A group of public health laboratories runs sample lines that move racks and bottles between analysers. The grippers on these lines use compressed air, which is being taken out of the rooms. The laboratories need an electric parallel two-jaw gripper that bolts to the brackets and takes the jaws they already own. They buy by open tender, 1,500 a year, and repair in house, so a technician must be able to exchange the motor with ordinary hand keys.

If power fails, the gripper must keep hold of its load. An attendant must then be able to free the load by hand, without a tool. The rooms are dry and are never hosed down. A separate controller is supplied by others.

Heights are above the fingertips. The wide mounting faces are 33.6 mm apart, each with two M6 threads 36 mm apart at 72 mm, and a 4 mm pin hole and slot 12 mm lower. The narrow faces are 52 mm apart, with M6 threads 22 mm apart at 65.5 mm and the pin hole and slot 10 mm lower. Jaws fit fingers 12 mm wide, on two M5 threads at 6 and 18 mm. The finger faces stand 33.3 mm apart when open.

| Need | Target |
|---|---|
| Stroke, both fingers together | 14 mm |
| Grip | 65 N a finger |
| Finger speed | 50 mm/s |
| Load carried | 0.5 kg |
| Gripping point | up to 25 mm beyond the fingertips |
| Free play at a finger | at most 0.3 mm |
| Length along the jaw travel | at most 75 mm |
| Height | at most 155 mm |
| Mass | at most 650 g |
| Supply | 24 V DC |
| Protection | IP40 |
| Life | 2 million cycles |
| Price without controller | about €750 |

The designer's answer:

**What the grip asks of the guide**

The hardest case is 65 N at a point 25 mm beyond the fingertips. With the guide about 31 mm above the tips, that is 65 × 55.7 = 3,620 N mm on each finger. The 0.5 kg load is small beside it. At a friction of 0.2 it needs 4.9 / (2 × 0.2) = 12 N a finger, which must remain after power is lost.

**Motor upright, over the fingers**

A cross screw with opposite threads would drive both fingers directly. But a motor with encoder that gives enough torque is 61 mm long, which leaves 14 mm of the permitted 75 for the screw. With the motor folded above and a belt at the end, the belt takes up a narrow mounting face. So the motor stands upright, and an axial movement is turned into a sideways one.

A wedge could do that. For the travel ratio I want, its face leans 40 degrees, and at a friction of 0.12 it asks 130 × tan(40° + 7°) = about 139 N of thrust. Two bell cranks ask less. Their arms are 20.3 mm to the slider and 17.3 mm to the finger, so at 90% efficiency the thrust is 130 × 17.3 / 20.3 / 0.9 = 123 N. This is at mid-stroke, where it is greatest.

The slider travels 8.4 mm for 7 mm of finger. With equal travels the input arm would be 16.9 mm and the thrust 148 N, which would use all of the motor's rated torque.

The pivots are 16 mm from the axis, so each long arm reaches past the centre, one on each side of the slider. Their forces balance about the axis and do not tip it.

**A screw that holds without a brake**

A ball screw needs less torque but runs back, so it would need a brake, with its height and price. A sliding screw of 6 mm and 1.5 mm lead has a lead angle of 5.2 degrees and locks at any friction above 0.088. A lithium grease without solid lubricant gives 0.10 to 0.15. A lead of 2 mm would need 0.123 to lock, which this grease does not assure.

At a friction of 0.12 the screw asks 123 × 2.625 × 0.218 = 70 N mm, plus about 5 for bearing drag: 0.075 N m. A bought 25 mm stepper for 24 V, with its encoder, gives 0.09 rated and 0.12 at peak. The rated torque is used up at a friction of 0.16. At 50 mm/s the screw makes 5.6 turns in 0.14 s, or 2,400 rpm.

Two 688 bearings hold the screw, and the one that takes the thrust is at a fifth of its static rating of 590 N. A locknut clamps the inner rings and a threaded retainer the outer ones, so the width tolerance of the rings leaves no float.

**Keeping hold when the load settles**

A locked screw alone loses its grip as soon as a plastic rack gives a little. The bronze nut therefore lifts the slider through a spring of 2 mm wire: 81,500 × 2⁴ / (8 × 10.6³ × 2) = 68 N/mm. Fitted 0.9 mm short, it pushes with 62 N, and at full grip it yields 0.9 mm more. Each finger can follow the load by about 0.7 mm and still press with 33 N, against the 12 N needed.

**Letting go by hand**

A wheel of 30 mm sits between motor and body, and its rim shows 2.5 mm beyond the motor in a notch on each wide side. Loosening a full grip takes 123 × 2.625 × tan(1.9°) = 11 N mm plus 5 of drag, about 1 N at the rim before the motor's own detent.

The wheel's hub is also half of an Oldham coupling. The motor lifts off with its plate and carries no thrust, so the screw bearings stay set when it is exchanged.

**Fingers on balls, without recirculation**

In a plain slide 22 mm long, the tilting load presses each end with 3,620 / 22 = 165 N. Friction would then take 2 × 165 × 0.12 = 40 N of the 65. Recirculating balls need return channels that a 14 mm stroke does not justify. Each slide runs on two rows of seven 2.5 mm balls. The 4.5 mm of free length in a row exceeds half the finger's 7.4 mm travel, so the balls roll.

The end ball of a row takes about 63 N (1,810 × 9.19 / 263). In gothic races of 1.35 mm radius I estimate just under 3,000 MPa, which calls for hardened steel. Rail and fingers are stainless 420 with races hardened to 55 HRC and ground. The lever's round head pushes within 0.5 mm of the balls' height, so the drive adds hardly any tilt.

**Making 1,500 a year at the price**

A die-cast body would need its tool and nearly all the same machining. A plain extrusion gives the outline, and a year's bodies use about 60 m of it. It is sawn, milled and anodised. Aluminium for the body and top plate also holds the mass down.

Levers and slider are milled from 420, hardened and ground, because much of the play lies in their fits. Screw, locknut, retainer and wheel are turned from stainless 303. The four end plates are stamped. The coupling cross is milled acetal, and the open stop is a die-cut rubber ring. The motor comes built and tested with encoder and sockets.

**Wiring**

No wire enters the body. Motor current and encoder signals use two sockets on the motor. The controller sets the grip by current and finds zero against the rubber stop, 0.5 mm of slider travel beyond the open end.

**Assembly and repair**

1. Press the dowels and key pin into the body.
2. Load spring and nut into the slider, shut them in with a snap ring, and slide the slider in from below.
3. Run in the screw with its bearings from above and tighten the retainer.
4. Hook each lever on its trunnion, swing it into its pocket, and fit its pin and set screw from the front.
5. Glue the rubber ring into the rail, slide in the fingers with their inner end plates on, add the balls, shut them in with the outer plates, and bolt the rail on; the lever heads find chamfered pockets in the fingers.
6. Lay in the cross and lower the motor with its plate and wheel, turning the wheel until its jaws drop in, then screw the plate down.

To exchange the motor, a technician undoes four M2.5 screws beside it, lifts it off, and moves the wheel and plate to the new one.

**Check against the brief**

- Stroke: met as drawn. Stop to stop is 14.8 mm, and about 14.5 after play; with all tolerances at their worst I estimate 14.0, which leaves no margin. That chain of tolerances has to be worked out before release, and the slider's 0.5 mm reserve lengthened if it comes out short.
- Grip: to be measured at the fingers. By calculation the motor gives it over the whole stroke, but thinly: at the grease's highest friction of 0.15 it takes 0.086 of the rated 0.09 N m, and the losses in levers and bearings are estimates.
- Speed: to be tested. The motor's torque at 2,400 rpm must be measured; gripping itself is done more slowly.
- Load, and hold without power: met by calculation for a load at rest, 33 N against 12; holding under vibration, and with a slippery grease, is to be tested.
- Gripping point: race stress is an estimate, to be tested.
- Free play: the drawn clearances add up to about 0.23 mm; to be tested.
- Length: met, 66 mm, and 66.8 while homing.
- Height: met, 140.7 mm.
- Mass: met, 580 g.
- Supply: met, 24 V.
- IP40: to be tested. There are no seals at the fingers.
- Life: to be tested, above all the wear of the bronze nut and the fatigue of the spring.
- Brackets and jaws: met; the faces, threads and pin holes are as given.
- Motor exchange: met by layout; the four M2.5 screws, the wheel's set screw and the four M2 screws under the plate all turn with hand keys.
- Release by hand: to be tested, as the thumb has only 2.5 mm of rim to hold.
- Price: not costed. The extruded body, the locking screw in place of a brake, the simple ball rows and the bought motor unit serve it.

There are four weak spots, and I accept only the third as it stands. Grip is set by current without a force sensor, so at 0.075 N m it varies from about 56 to 72 N as friction goes from 0.15 to 0.10. The controller's setting is therefore 0.086 N m, which gives 65 to about 83 N; the races are to be tested at the higher figure, and so is the spring, as 123 × 83 / 65 = 157 N leaves its wire almost no margin against fatigue. The wire must therefore be shot-peened, which isn't in the model yet. The holding depends on the right grease. The repair instructions must name it, but a technician may use a slipperier one, so the screw must be tested with that, power off; if it creeps, it needs a finer lead, which may cost finger speed. A lead of 1 mm would lock above a friction of 0.056, but at 50 mm/s it asks 3,600 rpm, and the motor's torque there has to be measured first. Both pivot pins load from the front, which leaves the left one standing out from about 9 mm of the back wall; I estimate 120 MPa in it at peak torque, and hardened bearing steel bears more than 500 in repeated bending. The encoder is incremental, so after a power cut the load must be taken out before the gripper homes. Homing would drop it, so the gripper's instructions must tell the controller's supplier to make it wait until an attendant confirms that the jaws are empty.

The model that follows has the lead of 1.5 mm, not a finer one. Besides the costing and the other open points above, two things hold up its release: the supplier's agreement to the wait before homing, and the screw's test with slippery grease. The grip setting is made when the gripper is commissioned.

design.py (build123d, millimetres) builds the pieces and their assembly, and ends with product, the parts list, where each made piece names the folder of its shop programs. Its other words: bodies: what moves as one, the first standing still; joins: how the copies of a body hold; joints: a tree, each at 0 in the pose drawn; flexible: thin and springy; stops: copies that meet at the end of a range; loops: pins that close a linkage; couples: gears, screws, belts and cables; cables: drawn only; order: each copy with the way it comes from, and how far; show: about six seconds of the product at work; stands: false if it is held, hung or bolted down; mounted: what a wall, door or bench holds; along: threaded on before the wire is fixed; yearly: how many are made in a year; spec: the ratings, loads, sizes and flows of such a product; lead: screwed in along its way; drives: what moves each axis; tools: tool points with their payload. Part 1 of 2:

FILE: design.py
"""Electric parallel gripper: 14 mm stroke, 65 N a finger.

A closed-loop stepper turns a self-locking screw. Its nut lifts a slider through a spring, and two
bell cranks turn the slider's travel into that of two fingers, which run on balls in a steel rail.
Names that end in _Z are heights over the fingertips; the gripper is drawn open.
"""

import math

from build123d import *


TRAVEL = 7  # of each finger
GAP_OPEN = 33.3
GRIP_N = 65  # of each finger
LINKAGE_EFFICIENCY = 0.9  # of levers and guides, greased
SPEED = 50
TORQUE, PEAK_TORQUE = 0.09, 0.12  # of the motor, N m
PITCH = {2: 0.4, 2.5: 0.45, 3: 0.5, 5: 0.8, 6: 1.0}
CLEAR = {2: 2.3, 2.5: 2.9, 3: 3.4}
EDGE = 0.3  # broken edges
MOUTH = 0.2  # chamfer of tapped and reamed holes
PRESS = 0.02  # a hole that grips its pin is reamed so much under
FIT = 0.03  # play of the ground and bored faces between nut and fingers
RING = 0.32  # the share of each ring in a bearing's section

# Fingers; each takes a jaw on two M5
FINGER_T, FINGER_W, FINGER_L, FINGER_ROOT = 10, 12, 25, 0.5
JAW_M, JAW_HOLES = 5, (6, 18)
FINGER_X = (GAP_OPEN + FINGER_T) / 2
SLIDE_H, SLIDE_END = 7.8, 31.2
SLIDE_L = 22
SLIDE_OUT = SLIDE_END - FINGER_X
SLIDE_IN = SLIDE_OUT - SLIDE_L
HEAD_POCKET, HEAD_FLOOR_Z, HEAD_MOUTH = (6, 6.6, 1.05), 27.2, 0.6  # for the lever's head: length, width, corner
END_T, END_BOTTOM_Z, END_TOP_Z, END_R = 0.5, 25.6, 32.4, 1
END_SCREW_Y, END_SCREW_Z, END_SCREW_L = 3, 28.3, 3
EAR_R = 1
END_THREAD = 3.2

# Rail and ball races
RAIL_Z, RAIL_L, RAIL_H = 28, 63, 10.5
SLOT_W, SLOT_H = 13.4, 5.3
RELIEF_W, RELIEF_H = 13, 0.3
RACE_Z = 30.7
BALL_D, BALLS = 2.5, 7  # a row
RACE_Y = (FINGER_W + SLOT_W) / 4
# Gothic arches: a ball touches four flanks, at 45 degrees. The end balls press 2400 MPa at a full grip on the
# fingertips, and 3000 on jaws that reach 30 further; at 55 HRC the races bear 3900.
ARCH_R = 0.54 * BALL_D
ARCH_SHIFT = (ARCH_R - BALL_D / 2) / math.sqrt(2)  # of a flank's centre from the ball's, both ways
RACE_ROOT, RACE_DEEP = 1, 1.5  # the grinding relief: its width, and its floor from the ball's centre
WINDOW = (14, 6, 2.1)  # for a lever
RAIL_SCREW = (22, 13)
RAIL_SCREW_L, RAIL_THREAD, RAIL_CBORE = 12, 5.7, (6, 3.3)
RAIL_DOWELS = [(16, 13.4), (-16, -13.4)]
DOWEL_D, DOWEL_L, DOWEL_DEPTH = 3, 6, 3.5

BODY_L, BODY_W, BODY_H, BODY_CORNER = 52, 33.6, 38.5, 1
BODY_Z = RAIL_Z + RAIL_H
PLATE_Z = BODY_Z + BODY_H
CHANNEL_W, CHANNEL_TOP, CHANNEL_DEEP, CHANNEL_H, CHANNEL_R = 24, 1, 4, 30.5, 3
GROOVE_W, GROOVE_DEEP = 13.6, 0.7
MOUNT_M = 6
FACE_HOLE_X, FACE_HOLE_Z, FACE_PIN_Z = 18, 72, 60
SIDE_HOLE_Y, SIDE_HOLE_Z, SIDE_PIN_Z = 11, 65.5, 55.5
FACE_THREAD, SIDE_THREAD = 12, 9
LOCATE_D, LOCATE_SLOT, LOCATE_DEPTH = 4, 5, 3  # H9, for ISO 2338 pins

# Bell cranks: a fork takes a trunnion of the slider, and a round head lies in the finger, level with the balls
PIVOT_X, PIVOT_Z = 16, 48
# Each pivot pin is shut in between a set screw and the floor of its hole. The right one lies in both walls;
# the left one stands out from 9 mm in the back wall, and is bent to 120 MPa at the motor's peak.
PLUG_SUNK = 1.5
PIVOT_D, PIVOT_L, PLUG_L, PLUG_THREAD, KNOCK_OUT_D = 5, 24, 5, 8.7, 2
PIVOT_DEPTH, PIVOT_STEP = PLUG_SUNK + PLUG_L + PIVOT_L, 0.6  # the reamer stops so far short of the floor
NUT_TRAVEL = 8.4  # a fifth more than a finger's, which leaves the motor a reserve
RESERVE = 0.5  # of the slider, from the open end to the buffer; play and tolerances come off it, not off the stroke
OUTPUT_ARM = PIVOT_Z - RACE_Z
SWING = math.degrees(math.asin(TRAVEL / 2 / OUTPUT_ARM))
INPUT_ARM = NUT_TRAVEL / 2 / math.tan(math.radians(SWING))
LEVER_RESERVE = math.degrees(math.atan((NUT_TRAVEL / 2 + RESERVE) / INPUT_ARM)) - SWING
FINGER_RESERVE = OUTPUT_ARM * math.sin(math.radians(SWING + LEVER_RESERVE)) - TRAVEL / 2
THRUST_N = round(2 * GRIP_N * OUTPUT_ARM / INPUT_ARM / LINKAGE_EFFICIENCY)  # of the nut, at mid-stroke, where it is greatest
HUB_R, HUB_BACK, HUB_FRONT = 4, -4, 10
INPUT_T, INPUT_W, OUTPUT_T, OUTPUT_W = 2.4, 8, 4, 3.6
FORK_TIP, FORK_DEPTH, FORK_R, FORK_MOUTH, LEVER_FILLET = 1.4, 1.5, 0.8, 0.5, 3.2
TRUNNION_D, HEAD_D = 3, HEAD_POCKET[0] - FIT
TRUNNION_X, TRUNNION_Z = INPUT_ARM - PIVOT_X, PIVOT_Z - NUT_TRAVEL / 2
HEAD_X, HEAD_Z = PIVOT_X + TRAVEL / 2, PIVOT_Z - OUTPUT_ARM * math.cos(math.radians(SWING))
HOOKING = FORK_TIP + TRUNNION_D / 2 + 0.1  # a lever goes in so far outside its pivot, for its fork to pass the trunnion

# Slider, nut and spring. The spring has 68 N/mm: 62 N as fitted and 123 N at full grip, that is 270 to 540 MPa,
# 70% of what unpeened wire bears for good. At 192 N, before the spring is solid, the nut meets the ends of its slots.
SUMP_Z, SUMP_D = 34.3, 21  # in the rail, under the slider
BUFFER = (13, SUMP_D - 0.4, 1)  # bore, outside, thickness
GUIDE_D, SLIDER_W, SLIDER_CORNER = 20, 15, 0.5
WAIST = (19.5, 3.6)  # between the two ground lands, level with the trunnions: diameter, height
CUP_D, SLIDER_ROOF, SLIDER_BORE = 13, 0.9, 7
SNAP_LAND, SNAP_RING, SNAP_GROOVE = 0.8, (11, 13.6, 0.8), 0.9  # bore, outside, thickness
KEY_L, KEY_SUNK, KEY_R, KEY_ANGLE, KEY_PLAY = 20, 0.5, 10.5, -25, 0.15  # a dowel in the guide's wall keeps the slider from turning
KEY = (KEY_R * math.cos(math.radians(KEY_ANGLE)), KEY_R * math.sin(math.radians(KEY_ANGLE)))
NUT_D, NUT_H, NUT_FLANGE, NUT_MOUTH = 8.3, 7, (12.7, 1.4), 0.6
LUG_SLOT, NUT_LUG, LUG_RELIEF = 5, (4.8, 14.6), 1.05  # the nut's two lugs, in slots of the slider
SPRING_D, SPRING_WIRE, SPRING_COILS, SPRING_L, SPRING_FREE, OVERTRAVEL = 12.6, 2, 2, 10, 10.9, 1.9
SLIDER_Z = SUMP_Z + BUFFER[2] + RESERVE
NUT_Z = SLIDER_Z + SNAP_LAND + SNAP_RING[2]
SPRING_Z = NUT_Z + NUT_FLANGE[1]
SLIDER_H = SPRING_Z + SPRING_L + SLIDER_ROOF - SLIDER_Z

# The body's pockets. A lever's hub is on its pivot when it lies against the roof and the inner wall of its pocket.
ROOF_Z = SLIDER_Z + SLIDER_H + NUT_TRAVEL
POCKET_R, CORNER_RELIEF, HUB_PLAY = 2.05, 0.5, 0.1
ARM_WAY, ARM_WAY_Z = (-7.4, 17, 6.7, 10.8), 57  # x0, x1, y0, y1
HUB_WAY = (PIVOT_X - HUB_R - HUB_PLAY, PIVOT_X + HOOKING + HUB_R + 0.3, HUB_BACK - HUB_PLAY, HUB_FRONT + HUB_PLAY)
HUB_WAY_Z = PIVOT_Z + HUB_R + HUB_PLAY

# Lead screw and its bearings. A locknut draws the inner rings against the screw's head, and a threaded retainer
# presses the outer rings on the body's shoulder, whatever their width.
LEAD = 1.5
SCREW_Z, SCREW_D, SCREW_THREAD, SCREW_TIP, SCREW_RELIEF = 36.2, 6, 18.4, 0.6, (4.2, 2.7)
FLANK, THREAD_CLEAR, BACKLASH = 15, 0.1, 0.08  # trapezoidal thread
PITCH_D = SCREW_D - LEAD / 2
NUT_PHASE = (SCREW_Z + LEAD / 2 - NUT_Z) % LEAD  # its groove faces the screw's ridge
THRUST = (8, 16, 5)  # 688; full grip is a fifth of its static rating of 590 N
LOCK_PITCH, LOCKNUT_FLATS, LOCKNUT_H, LOCK_OVERRUN = 0.5, 10, 2.2, 1  # the thread runs on under the bearing
SHOULDER_T, SHOULDER_BORE = LOCKNUT_H + 0.2, 13.5
THRUST_Z = ROOF_Z + SHOULDER_T
RETAINER_Z = THRUST_Z + 2 * THRUST[2]
RETAINER_M, RETAINER_PITCH, RETAINER_H, RETAINER_BORE = 18, 0.75, 6.1, 12.6
RETAINER_NOSE, RETAINER_SLOT = (THRUST[1] - 0.2, 1.2), (2, 1)  # diameter, length; width, depth
RETAINER_THREAD, RETAINER_CORE_Z = 6.2, RETAINER_Z - 1.2  # in the body
COLLAR_D, COLLAR_T, SCREW_HEAD_T = 10.2, 0.3, 1.1
TURNS = NUT_TRAVEL / LEAD

# Oldham coupling: two jaws on the screw's head and two under the hand wheel slide crosswise in an acetal cross,
# and so take up the offset between motor and screw. The motor's peak presses 4 MPa on them.
COUPLING_D, JAW_BORE, JAW_W, JAW_H = 12, 7, 2.45, 1.9
CROSS_T, CROSS_GAP, CROSS_SLOT, CROSS_CORE, CROSS_R = 2, 0.2, 2.5, 4.2, 1.05
CROSS_Z = RETAINER_Z + SCREW_HEAD_T
COUPLING_Z = CROSS_Z + CROSS_T + CROSS_GAP

# Hand wheel; the floor of its bore stops it on the motor's shaft, 0.3 from body and top plate
WHEEL_Z, WHEEL_D, WHEEL_T, WHEEL_GAP = 77, 30, 0.8, 0.3
RECESS_Z = WHEEL_Z - WHEEL_GAP  # in the top of the body
WHEEL_ROOT, WHEEL_VENT, SET_SCREW_Z = 0.3, 2.5, 75.4

# Top plate
PLATE_L, PLATE_W, PLATE_T, PLATE_CORNER = 51.6, 33.2, 2.5, 1
NOTCH_R = 2.1
PLATE_SCREW, PLATE_SINK, PLATE_DOWEL_X, PLATE_DOWEL_MOUTH = (22.6, 12.5), 6, 23, 3.8
PLATE_HEAD, PLATE_EDGE = 5.6, 0.2
PLATE_THREAD, PLATE_DOWEL_DEPTH = 4.5, 4
WHEEL_ROOM = (WHEEL_D + 1, WHEEL_Z + WHEEL_T + WHEEL_GAP - PLATE_Z)
FLANGE_SINK, FLANGE_CONE, FLANGE_HEAD = 4.6, 4.4, 3.8  # ISO 14581 M2: its full cone, and its rim; it lies 0.1 under
FLANGE_RUN_OUT = 1.5  # the room for each motor screw opens into the notch

# Motor, 25 mm frame; it is bought as one unit with its encoder and sockets
FRAME, FRAME_R, TIE = 25, 2, 10
FRONT_H, STACK_H, REAR_H = 6.5, 36, 5.7
MOTOR_Z = PLATE_Z + PLATE_T
STACK_Z = MOTOR_Z + FRONT_H
REAR_Z = STACK_Z + STACK_H
ENCODER_Z = REAR_Z + REAR_H
SEAM_PITCH, LOCK_MARK = 1, (2, 0.7, 0.25)  # a seam for every third lamination
PILOT_D, PILOT_H = 15, 1.2
TIE_L = 44.5  # ends 0.9 over the flange screw in the same hole
BORE_D, YOKE_D, POLES, POLE_W, SHOE_D = 13.2, 20.4, 8, 2.2, 14.8
COIL_R, COIL_W, COIL_END, CAP_T = (7.7, 9.5), 5.4, 2.2, 0.6
SHOE_TEETH, SHOE_GROOVE = 5, (0.5, 0.3)  # at the rotor's pitch; width and depth between them
AIR_GAP = 0.04  # the stator is honed and the rotor ground
ROTOR_D = BORE_D - 2 * AIR_GAP
ROTOR_TEETH, CUP_H, CUP_GAP, ROTOR_MAGNET_D = 50, 7.5, 1, 12.2
SHAFT_Z, SHAFT_D, SHAFT_FLAT, SHAFT_TOP_Z = 74.3, 4, 1.5, 129.7  # its end is ordered within 0.1 of the flange
ROTOR_BEARING = (4, 9, 4)  # 684
BELL_BORE, SPIGOT_H, FRONT_ROOM, REAR_ROOM, WAVE_H = 7, 1, 3, 4, 0.5
PLAY, BOSS_PLAY = 0.04, 0.02  # of the pilot, and of the bosses that centre the rotor
BOSS_D = BORE_D - BOSS_PLAY
FRONT_SEAT = FRONT_H - ROTOR_BEARING[2] - WAVE_H
REAR_SEAT = ROTOR_BEARING[2]
REAR_PILOT = (10, 0.8)
MOULDED_PLAY = 0.2

# Terminal board and motor socket
BOARD_T, TERMINAL_Z = 0.8, 124.6
TERMINAL_D, TAB_W, TAB_X = (13.6, 20), 9.6, 17.5
WINDOW_W = TAB_W + 0.4
POST_R, POST_D, POST_ANGLES = 8.7, 0.6, (22.5, 67.5, -67.5, -22.5)  # A+, B+, A-, B
WIRE_D, PHASE_ENDS = 0.25, (0, 45, -90, -45)  # and the pole that each post leads to
SOCKET_Z, SOCKET, SOCKET_CAP = 117, (6.8, 14, 10.4), 2.2
SOCKET_RIB = (0.8, 0.2)  # along the motor: width, height
SOCKET_WAYS, SOCKET_PITCH = 4, 2
TONGUE = (2.1, TAB_W + 0.1, REAR_ROOM - 0.15)  # in the window of the rear bell

# Encoder
BASE_H, COVER_H, COVER_R, COVER_ROUND = 5.2, 7.6, 2.3, 0.6
COVER_Z = ENCODER_Z + BASE_H
CORNER_CUT, LEG_H = 7.6, 2.4
COVER_SCREW, COVER_SCREW_L, WELL_R, WELL_FLOOR = (5.7, 10.2), 14, 2.8, 4.6
PORT_W, PORT_H = 11.2, 5.5
GUARD = (2.6, 2, 5.8, 7.4)  # stands out, thickness, height, y
GUARD_FOOT, GUARD_CORNER = (1.1, 1.6), 0.6  # under a guard: stands out, height
BASE_STEP = (0.3, 2)  # under the socket, the base is set back: depth, height
DISC_D, DISC_T = 17.5, 0.2
WALL, WALL_ROOT, DRAFT, SIGHT_D, BOSS_R = 1.2, 0.4, 0.5, 6, 2.2
BASE_DRAFT = BASE_H * math.tan(math.radians(1))
ENCODER_BOARD, PEG_D, PEGS = 22.2, 1.5, [(-5.7, 9.5), (5.7, -9.5)]
PLUG_SOCKET = (5, 10.8, 4.4)
PLUG_WAYS, PLUG_PITCH = 6, 1.25
HUB_Z, MAGNET_Z, MAGNET = 126.9, 129.9, (6, 2.5)
MAGNET_HUB = (6.2, 7.8, 1.9)  # neck, head, neck's length

UP = (Align.CENTER, Align.CENTER, Align.MIN)
DOWN = (Align.CENTER, Align.CENTER, Align.MAX)
SIDES = (1, -1)


# ---------------------------------------------------------------- features and outlines
def corners(x, y):
    return [(i * x, j * y) for i in SIDES for j in SIDES]


def on_face(points, normal):
    return Locations(*[Plane(p, z_dir=normal) for p in points])


def tapped(m, depth, mouth=MOUTH):
    """A blind thread, drilled two pitches deeper."""
    CounterSinkHole(m / 2, m / 2 + mouth, depth, 90)
    Hole((m - PITCH[m]) / 2, depth + 2 * PITCH[m])


def dowel_hole(depth):
    CounterSinkHole((DOWEL_D - PRESS) / 2, DOWEL_D / 2 + MOUTH, depth, 90)
    Hole((DOWEL_D - 0.2) / 2, depth + 0.6)


def rounded(length, width, radius, at=(0, 0)):
    with BuildSketch(mode=Mode.PRIVATE) as outline:
        with Locations(at):
            RectangleRounded(length, width, radius)
    return outline.sketch


def arm_way(side):
    x0, x1, y0, y1 = ARM_WAY
    with BuildSketch(mode=Mode.PRIVATE) as outline:
        with Locations((side * (x0 + x1) / 2, side * (y0 + y1) / 2)):
            SlotOverall(x1 - x0, y1 - y0)
    return outline.sketch


def hub_way(side):
    """Its three closed corners are relieved, for the square ends of the hub."""
    x0, x1, y0, y1 = HUB_WAY
    inset = POCKET_R - CORNER_RELIEF
    with BuildSketch(mode=Mode.PRIVATE) as outline:
        with Locations((side * (x0 + x1) / 2, side * (y0 + y1) / 2)):
            RectangleRounded(x1 - x0, y1 - y0, POCKET_R)
        with Locations(*[(side * x, side * y) for x, y in ((x0 + inset, y0 + inset), (x1 - inset, y0 + inset), (x1 - inset, y1 - inset))]):
            Circle(POCKET_R)
    return outline.sketch


def arch_centres(y, way):
    """Of the upper and the lower flank of a race, from the height of its balls."""
    return [(y - way * ARCH_SHIFT, -s * ARCH_SHIFT) for s in SIDES]


def race_outline(y, way):
    """Across a ball race: a gothic arch that opens against `way`, with a relief at its root."""
    upper, lower = arch_centres(y, way)
    with BuildSketch(mode=Mode.PRIVATE) as outline:
        with Locations(upper):
            Circle(ARCH_R)
        with Locations(lower):
            Circle(ARCH_R, mode=Mode.INTERSECT)
        with Locations((y + way * RACE_DEEP / 2, 0)):
            Rectangle(RACE_DEEP, RACE_ROOT)
    return outline.sketch


def body_outline():
    with BuildSketch() as outline:
        Rectangle(BODY_L, BODY_W)
        chamfer(outline.vertices(), BODY_CORNER)
        with GridLocations(0, BODY_W, 1, 2):
            Rectangle(CHANNEL_W, 2 * CHANNEL_TOP, mode=Mode.SUBTRACT)
        with GridLocations(BODY_L, 0, 2, 1):
            Rectangle(2 * GROOVE_DEEP, GROOVE_W, mode=Mode.SUBTRACT)
    return outline.sketch


def wheel_recess():
    """In the top of the body: round the wheel, and out through both notches."""
    with BuildSketch() as outline:
        Circle(WHEEL_ROOM[0] / 2)
        Rectangle(CHANNEL_W, 2 * BODY_W)
    return outline.sketch


def locating_holes():
    """Each mounting face has a round hole and a slot: (plane on the face, outline)."""
    with BuildSketch() as hole:
        Circle(LOCATE_D / 2)
    with BuildSketch() as slot:
        SlotOverall(LOCATE_SLOT, LOCATE_D)
    found = []
    for s in SIDES:
        found += [(Plane((i * FACE_HOLE_X, s * BODY_W / 2, FACE_PIN_Z - BODY_Z), (1, 0, 0), (0, s, 0)), (slot if i > 0 else hole).sketch) for i in SIDES]
        found += [(Plane((s * BODY_L / 2, i * SIDE_HOLE_Y, SIDE_PIN_Z - BODY_Z), (0, 1, 0), (s, 0, 0)), (slot if i < 0 else hole).sketch) for i in SIDES]
    return found


def plate_outline():
    with BuildSketch() as outline:
        Rectangle(PLATE_L, PLATE_W)
        chamfer(outline.vertices(), PLATE_CORNER)
        with GridLocations(0, FRAME + 10, 1, 2):
            RectangleRounded(CHANNEL_W, 10, NOTCH_R, mode=Mode.SUBTRACT)
    return outline.sketch


def flange_rooms():
    """Under the top plate, for the heads of the motor's screws."""
    with BuildSketch() as outline:
        with Locations(*corners(TIE, TIE + FLANGE_RUN_OUT / 2)):
            SlotCenterToCenter(FLANGE_RUN_OUT, FLANGE_SINK, rotation=90)
    return outline.sketch


def rail_outline():
    with BuildSketch() as outline:
        Rectangle(RAIL_L, BODY_W)
        chamfer(outline.vertices(), EDGE)
    return outline.sketch


def finger_outline():
    """Seen from the front, with the slide's outer end toward +x."""
    with BuildSketch() as outline:
        Rectangle(FINGER_T, FINGER_L, align=(Align.CENTER, Align.MIN))
        with Locations((SLIDE_IN, FINGER_L)):
            Rectangle(SLIDE_L, SLIDE_H, align=(Align.MIN, Align.MIN))
        root = [v for v in outline.vertices() if abs(v.Y - FINGER_L) < 0.01 and abs(abs(v.X) - FINGER_T / 2) < 0.01]
        fillet(root, FINGER_ROOT)
    return outline.sketch


def end_plate_outline():
    """Origin midway between its screws."""
    with BuildSketch() as outline:
        with Locations((0, (END_TOP_Z + END_BOTTOM_Z) / 2 - END_SCREW_Z)):
            Rectangle(FINGER_W, END_TOP_Z - END_BOTTOM_Z)
        fillet(outline.vertices().group_by(Axis.Y)[0], END_R)
        fillet(outline.vertices().group_by(Axis.Y)[-1], EDGE)
        with Locations((0, RACE_Z - END_SCREW_Z)):
            SlotCenterToCenter(2 * RACE_Y, 2 * EAR_R)
        fillet([v for v in outline.vertices() if abs(abs(v.Y - RACE_Z + END_SCREW_Z) - EAR_R) < 0.01 and abs(abs(v.X) - FINGER_W / 2) < 0.01], EDGE)
    return outline.sketch


def fork_outline(stock=0):
    """The slot of a lever's fork, with its flared mouth; it opens toward -x."""
    half, root, tip = TRUNNION_D / 2 - stock, FORK_DEPTH - INPUT_ARM, -INPUT_ARM - FORK_TIP
    flank = [(root, half), (tip + FORK_MOUTH + stock, half), (tip, half + stock + FORK_MOUTH), (tip - 3, half + stock + FORK_MOUTH)]
    with BuildSketch(mode=Mode.PRIVATE) as outline:
        Polygon(*flank, *[(x, -y) for x, y in reversed(flank)], align=None)
        with Locations((root, 0)):
            Circle(TRUNNION_D / 2 + 0.15)  # the grinding wheel runs out here
    return outline.sketch


def input_arm():
    """With the hub, from the pivot toward -x; its fork is still closed."""
    with BuildSketch() as outline:
        Circle(HUB_R)
        Rectangle(INPUT_ARM + FORK_TIP, INPUT_W, align=(Align.MAX, Align.CENTER))
        fillet(outline.vertices().group_by(Axis.X)[0], FORK_R)
    return outline.sketch


def output_arm(stock=0):
    """With the hub, from the pivot down to the round head."""
    with BuildSketch() as outline:
        Circle(HUB_R)
        Rectangle(OUTPUT_W, OUTPUT_ARM, align=(Align.CENTER, Align.MAX))
        with Locations((0, -OUTPUT_ARM)):
            Circle(HEAD_D / 2 + stock)
        fillet([v for v in outline.vertices() if abs(abs(v.X) - OUTPUT_W / 2) < 0.01], LEVER_FILLET)
    return outline.sketch


def nut_outline():
    """The flange with its two lugs, whose roots are relieved for the edges of the slider's slots."""
    x = NUT_LUG[0] / 2
    with BuildSketch() as outline:
        Circle(NUT_FLANGE[0] / 2)
        RectangleRounded(*NUT_LUG, EDGE)
        with Locations(*corners(x + LUG_RELIEF, math.sqrt((NUT_FLANGE[0] / 2) ** 2 - x ** 2))):
            Circle(LUG_RELIEF, mode=Mode.SUBTRACT)
    return outline.sketch


def cross_outline():
    with BuildSketch() as outline:
        Circle(COUPLING_D / 2)
        with PolarLocations((CROSS_CORE + COUPLING_D) / 2, 4):
            RectangleRounded(COUPLING_D, CROSS_SLOT, CROSS_R, mode=Mode.SUBTRACT)
    return outline.sketch


def jaws():
    """One half of the coupling: two jaws along x that stand on z = 0, with a lead-in on their flanks."""
    with BuildPart(mode=Mode.PRIVATE) as pair:
        Box(COUPLING_D + 1, JAW_W, JAW_H, align=UP)
        chamfer(pair.edges().filter_by(Axis.X).group_by(Axis.Z)[-1], EDGE)
        Cylinder(COUPLING_D / 2, JAW_H, align=UP, mode=Mode.INTERSECT)
        Hole(JAW_BORE / 2, JAW_H)
    return pair.part


def rear_room_outline():
    """Room for the coil ends, with the window for the terminal board."""
    with BuildSketch() as outline:
        Circle(YOKE_D / 2)
        Rectangle(FRAME, WINDOW_W, align=(Align.MIN, Align.CENTER))
    return outline.sketch


def terminal_outline():
    with BuildSketch() as outline:
        Circle(TERMINAL_D[1] / 2)
        Rectangle(TAB_X, TAB_W, align=(Align.MIN, Align.CENTER))
        fillet([v for v in outline.vertices() if v.X > 0 and abs(abs(v.Y) - TAB_W / 2) < 0.01], 1)
        Circle(TERMINAL_D[0] / 2, mode=Mode.SUBTRACT)
    return outline.sketch


def encoder_board_outline():
    with BuildSketch() as outline:
        RectangleRounded(ENCODER_BOARD, ENCODER_BOARD, 1.5)
        Rectangle(FRAME / 2 - 0.1, PORT_W - 0.4, align=(Align.MIN, Align.CENTER))
        with Locations(*[(x, y + math.copysign(1, y)) for x, y in COVER_SCREWS]):
            SlotCenterToCenter(2, CLEAR[2], rotation=90, mode=Mode.SUBTRACT)
        fillet([v for v in outline.vertices() if abs(v.X - ENCODER_BOARD / 2) < 0.01 and abs(v.Y) < PORT_W / 2], 0.5)
    return outline.sketch


def base_outline(inset=0):
    """A cross: its corners are cut away for the heads of the tie screws."""
    with BuildSketch(mode=Mode.PRIVATE) as outline:
        Rectangle(FRAME - 2 * inset, 2 * (CORNER_CUT - inset))
        Rectangle(2 * (CORNER_CUT - inset), FRAME - 2 * inset)
        fillet([v for v in outline.vertices() if abs(abs(v.X) - abs(v.Y)) < 0.01], 1.5 + inset)
        chamfer([v for v in outline.vertices() if max(abs(v.X), abs(v.Y)) > FRAME / 2 - inset - 0.01], 1 - inset / 2)
    return outline.sketch


COVER_SCREWS = [(s * COVER_SCREW[0], s * COVER_SCREW[1]) for s in SIDES]
TIES = corners(TIE, TIE)
POSTS = [(POST_R * math.cos(math.radians(a)), POST_R * math.sin(math.radians(a))) for a in POST_ANGLES]


def groove_width(d, inside):
    """Of the thread's groove at diameter d, in the screw or the nut; the backlash comes off the screw."""
    slope = (d - PITCH_D) * math.tan(math.radians(FLANK))
    return LEAD / 2 - slope if inside else LEAD / 2 + slope + BACKLASH


def thread_turn(d_root, d_open, inside):
    """One right-hand turn of the groove, from +x at z = 0."""
    with BuildPart(mode=Mode.PRIVATE) as turn:
        with BuildSketch(Plane.XZ):
            low, high = sorted((d_root, d_open))
            Polygon(*[(d / 2, s * groove_width(d, inside) / 2) for d, s in ((low, -1), (high, -1), (high, 1), (low, 1))], align=None)
        sweep(path=Edge.make_helix(LEAD, LEAD, PITCH_D / 2), is_frenet=True)
    return turn.part


# ---------------------------------------------------------------- gripper
def make_body():
    """Origin in the middle of the face that takes the rail."""
    with BuildPart() as body:
        extrude(body_outline(), BODY_H)
        chamfer(body.faces().filter_by(Plane.XY).edges(), PLATE_EDGE)
        extrude(Plane.XY.offset(BODY_H) * wheel_recess(), RECESS_Z - PLATE_Z, mode=Mode.SUBTRACT)
        for s in SIDES:
            extrude(rounded(CHANNEL_W, 10, CHANNEL_R, (0, s * (BODY_W / 2 - CHANNEL_DEEP + 5))), CHANNEL_H, mode=Mode.SUBTRACT)
            for outline, top in ((arm_way(s), ARM_WAY_Z), (hub_way(s), HUB_WAY_Z)):
                extrude(outline, top - BODY_Z, mode=Mode.SUBTRACT)
            x0, x1, y0, y1 = HUB_WAY
            mouth = rounded(x1 - x0 + 2 * EDGE, y1 - y0 + 2 * EDGE, POCKET_R + EDGE, (s * (x0 + x1) / 2, s * (y0 + y1) / 2))
            extrude(mouth, EDGE, taper=45, mode=Mode.SUBTRACT)
        with on_face([(0, 0, 0)], (0, 0, -1)):
            CounterSinkHole(GUIDE_D / 2, GUIDE_D / 2 + EDGE, ROOF_Z - BODY_Z, 90)
        with on_face([KEY], (0, 0, -1)):
            dowel_hole(KEY_L + KEY_SUNK)
        with Locations((0, 0, RECESS_Z - BODY_Z)):
            CounterSinkHole(RETAINER_M / 2, RETAINER_M / 2 + MOUTH, RETAINER_THREAD, 90)
            Hole((RETAINER_M - RETAINER_PITCH) / 2, RECESS_Z - RETAINER_CORE_Z)
        with Locations((0, 0, RETAINER_CORE_Z - BODY_Z)):
            CounterSinkHole(THRUST[1] / 2, THRUST[1] / 2 + EDGE, RETAINER_CORE_Z - THRUST_Z, 90)
            Hole(SHOULDER_BORE / 2, RETAINER_Z - ROOF_Z)
        with Locations((0, 0, BODY_H)):
            with Locations(*corners(*PLATE_SCREW)):
                tapped(2.5, PLATE_THREAD)
            with GridLocations(2 * PLATE_DOWEL_X, 0, 2, 1):
                dowel_hole(PLATE_DOWEL_DEPTH)
        with on_face(corners(*RAIL_SCREW), (0, 0, -1)):
            tapped(3, RAIL_THREAD)
        with on_face(RAIL_DOWELS, (0, 0, -1)):
            dowel_hole(DOWEL_DEPTH)
        for s in SIDES:
            with on_face([(i * FACE_HOLE_X, s * BODY_W / 2, FACE_HOLE_Z - BODY_Z) for i in SIDES], (0, s, 0)):
                CounterSinkHole(MOUNT_M / 2, MOUNT_M / 2 + EDGE, FACE_THREAD, 90)
                Hole((MOUNT_M - PITCH[MOUNT_M]) / 2, BODY_W)
            with on_face([(s * BODY_L / 2, i * SIDE_HOLE_Y, SIDE_HOLE_Z - BODY_Z) for i in SIDES], (s, 0, 0)):
                tapped(MOUNT_M, SIDE_THREAD, EDGE)
        with on_face([(i * PIVOT_X, -BODY_W / 2, PIVOT_Z - BODY_Z) for i in SIDES], (0, -1, 0)):
            CounterSinkHole(MOUNT_M / 2, MOUNT_M / 2 + MOUTH, PLUG_THREAD, 90)
            Hole(PIVOT_D / 2, PIVOT_DEPTH - PIVOT_STEP)
            Hole((PIVOT_D - 0.2) / 2, PIVOT_DEPTH)
        with on_face([(i * PIVOT_X, BODY_W / 2, PIVOT_Z - BODY_Z) for i in SIDES], (0, 1, 0)):
            CounterSinkHole(KNOCK_OUT_D / 2, KNOCK_OUT_D / 2 + MOUTH, BODY_W - PIVOT_DEPTH, 90)  # for a punch, to drive the pin out
        for plane, outline in locating_holes():
            extrude(plane * outline, -LOCATE_DEPTH, mode=Mode.SUBTRACT)
    return body.part


def make_top_plate():
    with BuildPart() as plate:
        extrude(plate_outline(), PLATE_T)
        chamfer(plate.faces().filter_by(Plane.XY).edges(), PLATE_EDGE)
        Cylinder(WHEEL_ROOM[0] / 2, WHEEL_ROOM[1], align=UP, mode=Mode.SUBTRACT)
        extrude(flange_rooms(), WHEEL_ROOM[1], mode=Mode.SUBTRACT)
        with on_face([(x, y, WHEEL_ROOM[1]) for x, y in TIES], (0, 0, -1)):
            CounterSinkHole(CLEAR[2] / 2, FLANGE_SINK / 2, PLATE_T, 90)
        with Locations((0, 0, PLATE_T)):
            CounterSinkHole(PILOT_D / 2, PILOT_D / 2 + EDGE, PLATE_T, 90)
            with Locations(*corners(*PLATE_SCREW)):
                CounterSinkHole(CLEAR[2.5] / 2, PLATE_SINK / 2, PLATE_T, 90)
            with GridLocations(2 * PLATE_DOWEL_X, 0, 2, 1):
                CounterSinkHole((DOWEL_D + 0.02) / 2, PLATE_DOWEL_MOUTH / 2, PLATE_T, 90)
        with on_face([(s * PLATE_DOWEL_X, 0, 0) for s in SIDES], (0, 0, -1)):
            CounterSinkHole((DOWEL_D + 0.02) / 2, PLATE_DOWEL_MOUTH / 2, PLATE_T, 90)
    return plate.part


def make_rail():
    """Origin in the middle of its underside."""
    with BuildPart() as rail:
        extrude(rail_outline(), RAIL_H)
        chamfer(rail.faces().filter_by(Plane.XY).edges(), MOUTH)
        Box(RAIL_L, SLOT_W, SLOT_H, align=UP, mode=Mode.SUBTRACT)
        for s in SIDES:
            extrude(Plane.YZ.shift_origin((0, 0, RACE_Z - RAIL_Z)) * race_outline(s * RACE_Y, s), RAIL_L / 2, both=True, mode=Mode.SUBTRACT)
            extrude(rounded(*WINDOW, (s * PIVOT_X, 0)), RAIL_H, mode=Mode.SUBTRACT)
        with Locations((0, 0, RAIL_H)):
            Hole(SUMP_D / 2, BODY_Z - SUMP_Z)
            Box(RAIL_L, RELIEF_W, RELIEF_H, align=DOWN, mode=Mode.SUBTRACT)
            with Locations(*RAIL_DOWELS):
                CounterSinkHole((DOWEL_D + 0.02) / 2, DOWEL_D / 2 + EDGE, RAIL_H, 90)
        with on_face(corners(*RAIL_SCREW), (0, 0, -1)):
            CounterBoreHole(CLEAR[3] / 2, RAIL_CBORE[0] / 2, RAIL_CBORE[1], RAIL_H)
    return rail.part


def make_finger():
    """Finger and slide in one. Origin in the middle of the tip."""
    with BuildPart() as finger:
        extrude(Plane.XZ * finger_outline(), FINGER_W / 2, both=True)
        chamfer(finger.faces().filter_by(Plane.XZ).edges() + finger.faces().sort_by(Axis.Z)[0].edges().filter_by(Axis.Y), MOUTH)
        for s in SIDES:
            extrude(Plane.YZ.shift_origin((0, 0, RACE_Z)) * race_outline(s * RACE_Y, -s), SLIDE_L, both=True, mode=Mode.SUBTRACT)
        top, pocket = Plane.XY.offset(FINGER_L + SLIDE_H), (HEAD_X - FINGER_X, 0)
        extrude(top * rounded(*HEAD_POCKET, pocket), HEAD_FLOOR_Z - FINGER_L - SLIDE_H, mode=Mode.SUBTRACT)
        length, width, corner = HEAD_POCKET
        extrude(top * rounded(length + 2 * HEAD_MOUTH, width + 2 * HEAD_MOUTH, corner + HEAD_MOUTH, pocket), -HEAD_MOUTH, taper=45, mode=Mode.SUBTRACT)
        for s, end in zip(SIDES, (SLIDE_OUT, SLIDE_IN)):
            with on_face([(s * FINGER_T / 2, 0, z) for z in JAW_HOLES], (s, 0, 0)):
                CounterSinkHole(JAW_M / 2, JAW_M / 2 + MOUTH, FINGER_T, 90)
            with on_face([(end, i * END_SCREW_Y, END_SCREW_Z) for i in SIDES], (s, 0, 0)):
                tapped(2, END_THREAD)
    return finger.part


def make_end_plate():
    with BuildPart() as plate:
        extrude(end_plate_outline(), END_T)
        with GridLocations(2 * END_SCREW_Y, 0, 2, 1):
            Hole(CLEAR[2] / 2, END_T)
    return plate.part


def make_lever():
    """At mid-stroke, origin on the pivot. The input arm is cranked aside, to pass the slider."""
    with BuildPart() as lever:
        with BuildSketch(Plane.XZ.offset(-HUB_FRONT)):
            Circle(HUB_R)
        extrude(amount=HUB_FRONT - HUB_BACK)
        chamfer(lever.faces().sort_by(Axis.Y)[0].edges(), EDGE)  # clears the corner of its pocket
        extrude(Plane.XZ.offset(-HUB_FRONT) * input_arm(), INPUT_T)
        extrude(Plane.XZ.offset(-HUB_FRONT) * fork_outline(), INPUT_T, mode=Mode.SUBTRACT)
        extrude(Plane.XZ * output_arm(), OUTPUT_T / 2, both=True)
        extrude(Plane.XZ * (input_arm() & output_arm()), -HUB_FRONT)
        for y in (HUB_FRONT, HUB_BACK):
            with on_face([(0, y, 0)], (0, y, 0)):
                CounterSinkHole((PIVOT_D + FIT) / 2, PIVOT_D / 2 + EDGE, HUB_FRONT, 90)
    return lever.part


def make_slider():
    """A cup for spring and nut, open below: round where it is guided, flat where a lever takes its trunnion. Origin in the middle of its rim."""
    with BuildPart() as slider:
        Cylinder((GUIDE_D - FIT) / 2, SLIDER_H, align=UP)
        chamfer(slider.edges().filter_by(GeomType.CIRCLE), SLIDER_CORNER)
        Box(2 * GUIDE_D, SLIDER_W, SLIDER_H, align=UP, mode=Mode.INTERSECT)
        with BuildSketch(Plane.XY.offset(TRUNNION_Z - SLIDER_Z)):
            Circle(GUIDE_D)
            Circle(WAIST[0] / 2, mode=Mode.SUBTRACT)
        extrude(amount=WAIST[1] / 2, both=True, mode=Mode.SUBTRACT)
        with on_face([(0, 0, 0)], (0, 0, -1)):
            CounterSinkHole(CUP_D / 2, CUP_D / 2 + EDGE, SLIDER_H - SLIDER_ROOF, 90)
        with Locations((0, 0, SLIDER_H)):
            CounterSinkHole(SLIDER_BORE / 2, SLIDER_BORE / 2 + EDGE, SLIDER_H, 90)
        with Locations((0, 0, SNAP_LAND)):
            Cylinder(SNAP_RING[1] / 2, SNAP_GROOVE, align=UP, mode=Mode.SUBTRACT)
        Box(LUG_SLOT, GUIDE_D, SPRING_Z + OVERTRAVEL - SLIDER_Z, align=UP, mode=Mode.SUBTRACT)
        with Locations(KEY):
            Hole((DOWEL_D + KEY_PLAY) / 2, SLIDER_H)
        for s in SIDES:
            with on_face([(-s * TRUNNION_X, s * SLIDER_W / 2, TRUNNION_Z - SLIDER_Z)], (0, s, 0)):
                Cylinder((TRUNNION_D - FIT) / 2, HUB_FRONT - SLIDER_W / 2, align=UP)
        for end in (0, -1):
            chamfer(slider.edges().group_by(Axis.Y)[end], EDGE)
    return slider.part


def make_nut():
    """Its sleeve centres the spring, which stands on its flange."""
    turn = thread_turn(SCREW_D + 2 * THREAD_CLEAR, SCREW_D - LEAD - 0.2, True)
    with BuildPart() as nut:
        Cylinder(NUT_D / 2, NUT_H, align=UP)
        chamfer(nut.edges().group_by(Axis.Z)[-1], EDGE)
        extrude(nut_outline(), NUT_FLANGE[1])
        with Locations((0, 0, NUT_H)):
            CounterSinkHole((SCREW_D - LEAD) / 2, (SCREW_D - LEAD) / 2 + NUT_MOUTH, NUT_H, 90)
        for k in range(-1, round(NUT_H / LEAD) + 1):
            with Locations((0, 0, NUT_PHASE + k * LEAD)):
                add(turn, mode=Mode.SUBTRACT)
    return nut.part


def make_buffer():
    """The slider lands on it just beyond the open end. At 70 Shore A it has 2 kN/mm: a run into it at full speed peaks at 450 N,
    which the bearings bear and the motor undoes with 0.08 N m."""
    with BuildPart() as pad:
        Cylinder(BUFFER[1] / 2, BUFFER[2], align=UP)
        Hole(BUFFER[0] / 2, BUFFER[2])
    return pad.part


def make_spring():
    with BuildPart() as spring:
        Cylinder(SPRING_D / 2, SPRING_L, align=UP)
        Hole(SPRING_D / 2 - SPRING_WIRE, SPRING_L)
    return spring.part


def make_lead_screw():
    """Trapezoidal 6 x 1.5: a lead angle of 5.2 degrees, which locks itself. Origin at the tip."""
    turn, pair = thread_turn(SCREW_D - LEAD - 2 * THREAD_CLEAR, SCREW_D + 0.2, False), jaws()
    journal, collar, head = (z - SCREW_Z for z in (THRUST_Z - LOCKNUT_H, RETAINER_Z, CROSS_Z))
    with BuildPart() as screw:
        for d, z, edge in ((COUPLING_D, collar + COLLAR_T, 0), (COLLAR_D, collar, 0), (THRUST[0], journal, EDGE), (SCREW_D, 0, SCREW_TIP)):
            with Locations((0, 0, z)):
                Cylinder(d / 2, head - z, align=UP)
            if edge:
                chamfer(screw.edges().group_by(Axis.Z)[0], edge)
        with BuildSketch(Plane.XY.offset(SCREW_THREAD)):
            Circle(SCREW_D)
            Circle(SCREW_RELIEF[0] / 2, mode=Mode.SUBTRACT)
        extrude(amount=SCREW_RELIEF[1], mode=Mode.SUBTRACT)
        with Locations(Location((0, 0, head), (0, 0, 90))):
            add(pair)
        for k in range(-1, math.ceil(SCREW_THREAD / LEAD) + 1):
            with Locations((0, 0, k * LEAD)):
                add(turn, mode=Mode.SUBTRACT)
    return screw.part


def make_locknut():
    """M8 x 0.5, small enough to pass the body's shoulder. Its top is faced together with the thread."""
    with BuildPart() as nut:
        extrude(hexagon(LOCKNUT_FLATS), LOCKNUT_H)
        Cone(LOCKNUT_FLATS / 2 + LOCKNUT_H, LOCKNUT_FLATS / 2, LOCKNUT_H, align=UP, mode=Mode.INTERSECT)
        with Locations((0, 0, LOCKNUT_H)):
            CounterSinkHole(THRUST[0] / 2, THRUST[0] / 2 + 0.1, LOCKNUT_H, 90)
    return nut.part


def make_retainer():
    """A threaded ring, driven by its two slots. Its bore keeps the coupling's cross in the middle until the motor is on."""
    with BuildPart() as ring:
        with Locations((0, 0, RETAINER_NOSE[1])):
            Cylinder(RETAINER_M / 2, RETAINER_H - RETAINER_NOSE[1], align=UP)
        chamfer(ring.edges().filter_by(GeomType.CIRCLE), 0.6 * RETAINER_PITCH)
        Cylinder(RETAINER_NOSE[0] / 2, RETAINER_H, align=UP)
        with Locations((0, 0, RETAINER_H)):
            CounterSinkHole(RETAINER_BORE / 2, RETAINER_BORE / 2 + EDGE, RETAINER_H, 90)
            Box(RETAINER_M + 1, *RETAINER_SLOT, align=DOWN, mode=Mode.SUBTRACT)
    return ring.part


def make_coupling_cross():
    with BuildPart() as cross:
        extrude(cross_outline(), CROSS_T)
    return cross.part


def make_hand_wheel():
    """The knurled rim reaches into the top plate's notches; the hub is the motor's half of the coupling. Origin under the hub."""
    height, pair = WHEEL_Z + WHEEL_T - COUPLING_Z, jaws()
    with BuildPart() as wheel:
        Cylinder(COUPLING_D / 2, height, align=UP)
        with Locations((0, 0, height)):
            Cylinder(WHEEL_D / 2, WHEEL_T, align=DOWN)
        fillet(wheel.edges().filter_by(GeomType.CIRCLE).group_by(Axis.Z)[-2].sort_by(SortBy.RADIUS)[0], WHEEL_ROOT)
        with Locations((0, 0, height)):
            CounterSinkHole((SHAFT_D + 0.02) / 2, SHAFT_D / 2 + EDGE, WHEEL_Z + WHEEL_T - SHAFT_Z, 90)
            Hole(WHEEL_VENT / 2, height)
        with Locations(Rotation(180, 0, 0)):
            add(pair)
        with on_face([(COUPLING_D / 2, 0, SET_SCREW_Z - COUPLING_Z)], (1, 0, 0)):
            Hole(2.5 / 2, COUPLING_D / 2 - 1)
    return wheel.part


# ---------------------------------------------------------------- bought: the motor with its encoder
def make_front_bell():
    """Origin in the middle of the flange. Its boss centres in the stator's bore."""
    with BuildPart() as bell:
        extrude(rounded(FRAME, FRAME, FRAME_R), FRONT_H)
        chamfer(bell.faces().sort_by(Axis.Z)[0].edges(), EDGE)
        Cylinder((PILOT_D - PLAY) / 2, PILOT_H, align=DOWN)
        chamfer(bell.edges().group_by(Axis.Z)[0], EDGE)
        with Locations((0, 0, FRONT_H - FRONT_ROOM)):
            Cylinder(YOKE_D / 2, FRONT_ROOM, align=UP, mode=Mode.SUBTRACT)
            Cylinder(BOSS_D / 2, FRONT_ROOM + SPIGOT_H, align=UP)
        chamfer(bell.edges().group_by(Axis.Z)[-1], EDGE)
        with Locations((0, 0, FRONT_H + SPIGOT_H)):
            CounterSinkHole(ROTOR_BEARING[1] / 2, ROTOR_BEARING[1] / 2 + EDGE, FRONT_H + SPIGOT_H - FRONT_SEAT, 90)
        Hole(BELL_BORE / 2, FRONT_H)
        with Locations(*TIES):
            Hole(2 / 2, FRONT_H)
    return bell.part


def make_rear_bell():
    """Origin in the middle of the face that lies on the stator."""
    with BuildPart() as bell:
        extrude(rounded(FRAME, FRAME, FRAME_R), REAR_H)
        chamfer(bell.faces().sort_by(Axis.Z)[-1].edges(), MOUTH)
        extrude(rear_room_outline(), REAR_ROOM, mode=Mode.SUBTRACT)
        with Locations((0, 0, REAR_ROOM)):
            Cylinder(BOSS_D / 2, REAR_ROOM + SPIGOT_H, align=DOWN)
        chamfer(bell.edges().group_by(Axis.Z)[0], EDGE)
        with Locations((0, 0, REAR_H)):
            Cylinder(REAR_PILOT[0] / 2, REAR_PILOT[1], align=UP)
        chamfer(bell.edges().group_by(Axis.Z)[-1], EDGE)
        with on_face([(0, 0, -SPIGOT_H)], (0, 0, -1)):
            CounterSinkHole(ROTOR_BEARING[1] / 2, ROTOR_BEARING[1] / 2 + EDGE, SPIGOT_H + REAR_SEAT, 90)
        Hole(BELL_BORE / 2, 2 * REAR_H)
        with Locations(*TIES):
            Hole(CLEAR[2] / 2, REAR_H)
        with Locations(*COVER_SCREWS):
            Hole(2 / 2, REAR_H)
    return bell.part


def make_magnet_hub():
    neck, head, neck_l = MAGNET_HUB
    height = MAGNET_Z + MAGNET[1] - HUB_Z
    with BuildPart() as hub:
        Cylinder(neck / 2, neck_l, align=UP)
        with Locations((0, 0, height)):
            Cylinder(head / 2, height - neck_l, align=DOWN)
            Hole((MAGNET[0] + 0.05) / 2, MAGNET[1])
        with on_face([(0, 0, 0)], (0, 0, -1)):
            CounterSinkHole((SHAFT_D - PRESS) / 2, SHAFT_D / 2 + EDGE, height, 90)
    return hub.part


def base_room():
    """The hollow of the encoder's base, between its walls and bosses."""
    with BuildPart() as room:
        loft([Plane.XY.offset(WALL) * base_outline(WALL + BASE_DRAFT), Plane.XY.offset(BASE_H) * base_outline(WALL)], ruled=True)
        fillet(room.faces().sort_by(Axis.Z)[0].edges(), WALL_ROOT)
        for points, radius in ((COVER_SCREWS, BOSS_R + 0.3), (PEGS, PEG_D)):
            with Locations(*points):
                Cone(radius + 0.1, radius, BASE_H, align=UP, mode=Mode.SUBTRACT)
    return room.part


def make_encoder_base():
    hollow = base_room()
    with BuildPart() as base:
        loft([base_outline(), Plane.XY.offset(BASE_H) * base_outline(BASE_DRAFT)], ruled=True)
        add(hollow, mode=Mode.SUBTRACT)
        with Locations((FRAME / 2 - BASE_STEP[0], 0, 0)):
            Box(WALL, FRAME, BASE_STEP[1], align=(Align.MIN, Align.CENTER, Align.MIN), mode=Mode.SUBTRACT)
        Hole((REAR_PILOT[0] + MOULDED_PLAY) / 2, WALL)
        with Locations(*COVER_SCREWS):
            Hole(CLEAR[2] / 2, BASE_H)
        with Locations(*[(x, y, BASE_H) for x, y in PEGS]):
            Cylinder(PEG_D / 2, BOARD_T, align=UP)
    return base.part


def cover_room():
    """The hollow of the encoder's cover, with the port for the socket."""
    with BuildPart() as room:
        extrude(rounded(FRAME - 2 * WALL, FRAME - 2 * WALL, COVER_R - WALL), COVER_H - WALL, taper=DRAFT)
        fillet(room.faces().sort_by(Axis.Z)[-1].edges(), WALL_ROOT)
        with BuildSketch():
            Rectangle(FRAME / 2 + 1, PORT_W, align=(Align.MIN, Align.CENTER))
        extrude(amount=PORT_H, taper=DRAFT)
        for x, y in COVER_SCREWS:
            for radius, floor in ((WELL_R + 1, WELL_FLOOR - WALL), (BOSS_R, BOARD_T)):
                with BuildSketch(Plane.XY.offset(floor)):
                    with Locations((x, y + math.copysign(2, y))):
                        SlotCenterToCenter(4, 2 * radius, rotation=90)
                extrude(amount=COVER_H, mode=Mode.SUBTRACT)
    return room.part


def make_encoder_cover():
    """Origin in the middle of its rim. Four legs reach down into the corners of the base."""
    hollow = cover_room()
    out, thick, high, y_guard = GUARD
    with BuildPart() as cover:
        extrude(rounded(FRAME, FRAME, COVER_R), COVER_H, taper=DRAFT)
        fillet(cover.faces().sort_by(Axis.Z)[-1].edges(), COVER_ROUND)
        with BuildSketch(Plane.XZ, mode=Mode.PRIVATE) as guard:
            with Locations((FRAME / 2 - 0.5, 0)):
                Rectangle(out + 0.5, high, align=(Align.MIN, Align.MIN))
                chamfer(guard.vertices().group_by(Axis.X)[-1], GUARD_CORNER)
            with Locations((FRAME / 2, 0)):
                Rectangle(*GUARD_FOOT, align=(Align.MIN, Align.MAX))
        for s in SIDES:
            extrude(Plane.XZ.offset(s * y_guard) * guard.sketch_local, thick / 2, both=True)
        add(hollow, mode=Mode.SUBTRACT)
        with BuildSketch():
            RectangleRounded(FRAME, FRAME, COVER_R)
            RectangleRounded(FRAME - 2 * WALL, FRAME - 2 * WALL, COVER_R - WALL, mode=Mode.SUBTRACT)
            Rectangle(FRAME, 2 * CORNER_CUT + 0.4, mode=Mode.SUBTRACT)
            Rectangle(2 * CORNER_CUT + 0.4, FRAME, mode=Mode.SUBTRACT)
        extrude(amount=-LEG_H)
        for x, y in COVER_SCREWS:
            with BuildSketch(Plane.XY.offset(WELL_FLOOR)):
                with Locations((x, y + math.copysign(2, y))):
                    SlotCenterToCenter(4, 2 * WELL_R, rotation=90)
            extrude(amount=COVER_H, mode=Mode.SUBTRACT)
        with Locations(*[(x, y, WELL_FLOOR) for x, y in COVER_SCREWS]):
            Hole(CLEAR[2] / 2, WELL_FLOOR - BOARD_T)
        with Locations((0, 0, COVER_H)):
            Hole(SIGHT_D / 2, WALL)
    return cover.part


def make_seal_disc():
    """Closes the hole through which the sensor is centred."""
    with BuildPart() as disc:
        Cylinder(DISC_D / 2, DISC_T, align=UP)
    return disc.part


def make_terminal_board():
    with BuildPart() as board:
        extrude(terminal_outline(), BOARD_T)
        with Locations(*POSTS):
            Hole((POST_D + 0.2) / 2, BOARD_T)
    return board.part


def make_encoder_board():
    with BuildPart() as board:
        extrude(encoder_board_outline(), BOARD_T)
        with Locations(*PEGS):
            Hole((PEG_D + MOULDED_PLAY) / 2, BOARD_T)
    return board.part

def make_stator():
    """Laminations of M270-35A. The teeth of each pole stand a quarter of a pitch on from those of the pole before."""
    with BuildPart() as stator:
        with BuildSketch():
            RectangleRounded(FRAME, FRAME, FRAME_R)
            Circle(YOKE_D / 2, mode=Mode.SUBTRACT)
            Circle(SHOE_D / 2)
            with PolarLocations((SHOE_D + YOKE_D) / 4, POLES):
                Rectangle((YOKE_D - SHOE_D) / 2 + 0.6, POLE_W)
            Circle(BORE_D / 2, mode=Mode.SUBTRACT)
            with PolarLocations(BORE_D / 2, POLES, 180 / POLES):
                Rectangle(2, 1.1, mode=Mode.SUBTRACT)
            for k in range(1, SHOE_TEETH):
                with PolarLocations(BORE_D / 2, POLES, (k - SHOE_TEETH / 2) * 360 / ROTOR_TEETH):
                    Rectangle(2 * SHOE_GROOVE[1], SHOE_GROOVE[0], mode=Mode.SUBTRACT)
            with Locations(*TIES):
                Circle(CLEAR[2] / 2, mode=Mode.SUBTRACT)
        extrude(amount=STACK_H)
        rows = round(STACK_H / SEAM_PITCH)
        with Locations(*[(0, s * FRAME / 2, (k + 0.5) * SEAM_PITCH) for s in SIDES for k in range(2, rows - 1, 2)]):
            Box(LOCK_MARK[0], 2 * LOCK_MARK[2], LOCK_MARK[1], mode=Mode.SUBTRACT)
        with Locations(*[(0, s * FRAME / 2, k * SEAM_PITCH) for s in SIDES for k in range(1, rows)]):
            Box(FRAME - 2 * FRAME_R - 0.2, 0.16, 0.1, mode=Mode.SUBTRACT)  # bare laminations; sides and corners are filled smooth
    return stator.part


def make_insulator():
    """Lies on an end of the stack, under the coils."""
    with BuildPart() as cap:
        with BuildSketch():
            Circle(YOKE_D / 2 - 0.1)
            Circle(TERMINAL_D[0] / 2, mode=Mode.SUBTRACT)
            with PolarLocations(sum(COIL_R) / 2, POLES):
                Rectangle(COIL_R[1] - COIL_R[0], COIL_W, mode=Mode.SUBTRACT)
            with PolarLocations(sum(COIL_R) / 2, POLES):
                Rectangle(COIL_R[1] - COIL_R[0] + 0.2, POLE_W)
        extrude(amount=CAP_T)
        with BuildSketch():
            Circle(COIL_R[0] - 0.1)
            Circle(TERMINAL_D[0] / 2, mode=Mode.SUBTRACT)
        extrude(amount=TERMINAL_Z - REAR_Z)
        with Locations(*POSTS):
            Hole(POST_D / 2, CAP_T)
    return cap.part


def make_coil():
    """Round the pole that points along +x."""
    with BuildPart() as coil:
        with BuildSketch(Plane.YZ.offset(COIL_R[0])):
            with Locations((0, STACK_H / 2)):
                RectangleRounded(COIL_W, STACK_H + 2 * COIL_END, COIL_END - CAP_T)
                Rectangle(POLE_W, STACK_H + 2 * CAP_T, mode=Mode.SUBTRACT)
        extrude(amount=COIL_R[1] - COIL_R[0])
    return coil.part


def make_post():
    with BuildPart() as post:
        Cylinder(POST_D / 2, TERMINAL_Z + BOARD_T + 0.3 - REAR_Z - 0.1, align=UP)
    return post.part


def make_rotor():
    """Four toothed cups, half a tooth apart, on two magnets of N42SH and a non-magnetic shaft. Origin at the shaft's lower end."""
    first = STACK_Z - SHAFT_Z + (STACK_H - 4 * CUP_H - 3 * CUP_GAP) / 2
    with BuildPart() as rotor:
        Cylinder(SHAFT_D / 2, SHAFT_TOP_Z - SHAFT_Z, align=UP)
        chamfer(rotor.edges().filter_by(GeomType.CIRCLE), EDGE)
        with Locations((SHAFT_FLAT, 0, 0)):
            Box(SHAFT_D, SHAFT_D, 4, align=(Align.MIN, Align.CENTER, Align.MIN), mode=Mode.SUBTRACT)
        with Locations((0, 0, STACK_Z - SHAFT_Z)):
            Cylinder(2.7, STACK_H, align=UP)
        with Locations((0, 0, first)):
            Cylinder(ROTOR_MAGNET_D / 2, 4 * CUP_H + 3 * CUP_GAP, align=UP)
        for k in range(4):
            with BuildSketch(Plane.XY.offset(first + k * (CUP_H + CUP_GAP))):
                Circle(ROTOR_D / 2)
                with PolarLocations(ROTOR_D / 2, ROTOR_TEETH, (k in (1, 2)) * 180 / ROTOR_TEETH):
                    Rectangle(0.8, 0.45, mode=Mode.SUBTRACT)
            extrude(amount=CUP_H)
    return rotor.part


def make_motor_socket():
    """Opens toward the fingers. Its tongue, shut in between stack and bell, takes the force of plugging.

    Origin where its mouth meets the motor's side."""
    deep, wide, high = SOCKET
    with BuildPart() as socket:
        for z, height, radius in ((0, high - SOCKET_CAP, 0.8), (high - SOCKET_CAP, SOCKET_CAP, 1.8)):
            with BuildSketch(Plane.XY.offset(z)) as plan:
                Rectangle(deep, wide, align=(Align.MIN, Align.CENTER))
                fillet(plan.vertices().group_by(Axis.X)[-1], radius)
            extrude(amount=height)
        fillet([e for e in socket.faces().sort_by(Axis.Z)[-1].edges() if e.center().X > 0.1], 0.5)
        Box(SOCKET_RIB[0], wide + 2 * SOCKET_RIB[1], high - 0.5, align=(Align.MIN, Align.CENTER, Align.MIN))
        with Locations((deep / 2, 0, 0)):
            Box(deep - 1.8, wide - 4, 6, align=UP, mode=Mode.SUBTRACT)
            with Locations((0, 0, 6)):
                with GridLocations(0, SOCKET_PITCH, 1, SOCKET_WAYS):
                    Box(0.5, 0.5, 4.5, align=DOWN)
        with GridLocations(0, wide - 6.5, 1, 2):
            Box(0.9, 3.5, 1.6, align=(Align.MIN, Align.CENTER, Align.MAX))  # guides for the plug
        with Locations((0, 0, REAR_Z - SOCKET_Z)):
            Box(*TONGUE, align=(Align.MAX, Align.CENTER, Align.MIN))
        with Locations((TAB_X - FRAME / 2, 0, TERMINAL_Z - SOCKET_Z)):
            Box(TAB_X, TONGUE[1], BOARD_T, align=(Align.MAX, Align.CENTER, Align.MIN), mode=Mode.SUBTRACT)
    return socket.part


def make_encoder_socket():
    """Origin under the middle of its mouth."""
    deep, wide, high = PLUG_SOCKET
    with BuildPart() as socket:
        Box(deep, wide, high, align=(Align.MAX, Align.CENTER, Align.MIN))
        with Locations((0, 0, high / 2)):
            Box(deep - 1.2, wide - 1.4, high - 1, align=(Align.MAX, Align.CENTER, Align.CENTER), mode=Mode.SUBTRACT)
        with Locations((1.2 - deep, 0, high / 2 - 0.5)):
            Box(3, wide - 2.8, 0.6, align=(Align.MIN, Align.CENTER, Align.CENTER))
            with GridLocations(0, PLUG_PITCH, 1, PLUG_WAYS):
                Box(2.8, 0.4, 0.5, align=(Align.MIN, Align.CENTER, Align.MIN))
    return socket.part


# ---------------------------------------------------------------- bought: standard parts
def hexagon(across):
    with BuildSketch(mode=Mode.PRIVATE) as outline:
        RegularPolygon(across / 2, 6, major_radius=False)
    return outline.sketch


def make_cap_screw(m, length, head, key):
    with BuildPart() as screw:
        Cylinder(m / 2, length, align=DOWN)
        chamfer(screw.edges().group_by(Axis.Z)[0], 0.12 * m)
        Cylinder(head / 2, m, align=UP)
        chamfer(screw.edges().group_by(Axis.Z)[-1], 0.08 * m)
        extrude(Plane.XY.offset(m) * hexagon(key), -0.55 * m, mode=Mode.SUBTRACT)
    return screw.part


def make_sunk_screw(m, length, head, key, cone=None):
    """`cone`: the diameter that the head would have, were its rim not trimmed."""
    cone = cone or head
    with BuildPart() as screw:
        Cylinder(m / 2, length, align=DOWN)
        chamfer(screw.edges().group_by(Axis.Z)[0], 0.1 * m)
        Cone(m / 2, cone / 2, (cone - m) / 2, align=DOWN)
        if cone > head:
            Cylinder(head / 2, length, align=DOWN, mode=Mode.INTERSECT)
        extrude(hexagon(key), (m - head) * 0.35, mode=Mode.SUBTRACT)
    return screw.part


def make_pan_screw(length, high=1.6):
    """M2, with a cross recess."""
    with BuildPart() as screw:
        Cylinder(1, length, align=DOWN)
        chamfer(screw.edges().group_by(Axis.Z)[0], 0.24)
        Cylinder(2, high, align=UP)
        fillet(screw.edges().group_by(Axis.Z)[-1], high - 0.8)
        with Locations((0, 0, high)):
            Box(2.2, 0.5, 0.9, align=DOWN, mode=Mode.SUBTRACT)
            Box(0.5, 2.2, 0.9, align=DOWN, mode=Mode.SUBTRACT)
    return screw.part
